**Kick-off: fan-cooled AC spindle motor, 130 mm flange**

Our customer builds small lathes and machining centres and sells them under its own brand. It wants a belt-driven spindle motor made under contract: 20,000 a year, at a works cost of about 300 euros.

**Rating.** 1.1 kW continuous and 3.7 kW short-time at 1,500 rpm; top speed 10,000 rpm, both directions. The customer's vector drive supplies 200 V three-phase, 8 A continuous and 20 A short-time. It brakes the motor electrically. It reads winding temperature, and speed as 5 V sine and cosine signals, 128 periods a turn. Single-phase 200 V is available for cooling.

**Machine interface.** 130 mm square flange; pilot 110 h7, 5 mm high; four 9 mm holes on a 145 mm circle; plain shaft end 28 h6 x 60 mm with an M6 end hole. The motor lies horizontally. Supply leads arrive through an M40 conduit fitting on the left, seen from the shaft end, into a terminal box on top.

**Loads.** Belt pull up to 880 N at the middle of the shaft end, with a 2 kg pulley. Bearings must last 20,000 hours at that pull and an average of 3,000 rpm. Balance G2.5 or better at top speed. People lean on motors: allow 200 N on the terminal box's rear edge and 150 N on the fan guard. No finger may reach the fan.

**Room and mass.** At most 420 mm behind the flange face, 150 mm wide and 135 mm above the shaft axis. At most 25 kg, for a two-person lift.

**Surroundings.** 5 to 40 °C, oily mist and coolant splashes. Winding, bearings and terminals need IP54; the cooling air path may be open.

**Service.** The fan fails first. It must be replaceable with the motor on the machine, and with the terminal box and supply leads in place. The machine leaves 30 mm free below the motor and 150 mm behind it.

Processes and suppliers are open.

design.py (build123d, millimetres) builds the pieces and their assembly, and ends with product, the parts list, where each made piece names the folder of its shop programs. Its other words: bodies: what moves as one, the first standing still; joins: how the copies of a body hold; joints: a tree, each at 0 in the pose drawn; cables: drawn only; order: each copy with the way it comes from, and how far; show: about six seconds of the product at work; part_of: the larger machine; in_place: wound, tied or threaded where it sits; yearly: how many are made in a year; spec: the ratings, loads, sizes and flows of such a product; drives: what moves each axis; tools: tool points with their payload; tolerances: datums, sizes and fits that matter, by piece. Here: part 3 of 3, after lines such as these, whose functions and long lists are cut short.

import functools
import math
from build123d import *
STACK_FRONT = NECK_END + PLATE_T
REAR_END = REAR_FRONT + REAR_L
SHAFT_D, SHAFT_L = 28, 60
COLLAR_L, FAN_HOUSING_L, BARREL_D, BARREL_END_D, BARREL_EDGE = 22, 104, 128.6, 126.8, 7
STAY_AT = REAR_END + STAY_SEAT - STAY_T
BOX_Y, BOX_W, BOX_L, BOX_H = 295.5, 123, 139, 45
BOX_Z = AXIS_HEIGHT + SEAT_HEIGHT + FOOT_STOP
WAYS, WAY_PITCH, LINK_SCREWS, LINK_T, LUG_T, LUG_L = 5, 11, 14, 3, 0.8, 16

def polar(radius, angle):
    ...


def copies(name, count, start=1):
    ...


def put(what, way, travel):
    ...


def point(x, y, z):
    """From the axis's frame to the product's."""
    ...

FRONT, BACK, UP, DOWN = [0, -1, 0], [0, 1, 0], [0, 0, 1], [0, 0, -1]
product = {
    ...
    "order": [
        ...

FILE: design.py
        put("@box", UP, 30), put("Ring lug-7", UP, 50), put("Lock washer-2", UP, 50), put(copies("Foot screw", 4), UP, 60),
        put("Sensor cover-1", BACK, 10), put(copies("Cover screw", 4), BACK, 15),
        {"group": "fan", "steps": [{"put": ["Fan stay-1"]}, put(["Fan motor-1", "Fan impeller-1"], FRONT, 15), put(copies("Fan lock washer", 4), BACK, 10), put(copies("Fan screw", 4), BACK, 15),
                                   {"put": ["Cable tie-1"], "in_place": "tied"}]},
        {"group": "blower", "steps": [{"put": ["Fan housing-1"]}, put("@fan", FRONT, 95), put("Guide ring-1", FRONT, 90), put(copies("Stay screw", 4), FRONT, 100), put("Fan grommet-2", UP, 10)]},
        {"put": ["@blower"], "path": [[0, 1.5, 0], [0, 3, -2.5], [0, 0, -20], [0, 110, 0]]},  # it comes in low under the box and rises, so that its cable goes up into the box's floor
        put(copies("Washer", 4), BACK, 90), put(copies("Fan housing screw", 4), BACK, 120),
        put("Fan grommet-1", UP, 50), put("Ring lug-8", UP, 40), put("Lock washer-4", UP, 40), put("Earth screw-3", UP, 45),
        put(copies("Ring lug", WAYS), UP, 30), put(copies("Terminal screw", 2 * WAYS), UP, 30), put("Terminal guard-1", UP, 20),
        {"group": "lid", "steps": [{"put": ["Box lid-1"]}, put("Lid gasket-1", DOWN, 15)]},
        put("@lid", UP, 15), put(copies("Lid washer", 4), UP, 10), put(copies("Lid screw", 4), UP, 20),
        put("Warning label-1", [-1, 0, 1], 10),
    ],
    "show": [
        {"move": {"fan": 540}, "seconds": 1, "steady": True},
        {"move": {"spindle": 900, "fan": 1980}, "seconds": 2.5},
        {"move": {"spindle": 0, "fan": 3420}, "seconds": 2.5},
    ],
    "spec": {
        "grams": 22000,
        "size": [136, 432, 185],
        "volts": 200, "watts": 1100,
        "flows": [{"of": "air", "bar": 0.001, "in": point(*polar(68, 50), STACK_FRONT), "out": point(0, 40, STAY_AT + 10), "bore": 5}],
        "mates": [["Front housing-1", "PCD 145"]],
        "loads": [{"on": "Shaft-1", "newtons": 880, "way": [0, 0, -1], "at": point(0, 0, -SHAFT_L / 2)}, {"joint": "spindle", "newton_metres": 23.5},
                  {"on": "Terminal box-1", "newtons": 200, "way": [0, 0, -1], "at": [0, BOX_Y + BOX_L / 2 - 1, BOX_Z + BOX_H]},  # a hand leans on the box
                  {"on": "Fan housing-1", "newtons": 150, "way": FRONT, "at": point(0, 0, REAR_END + FAN_HOUSING_L)}],  # or on the guard
    },
}
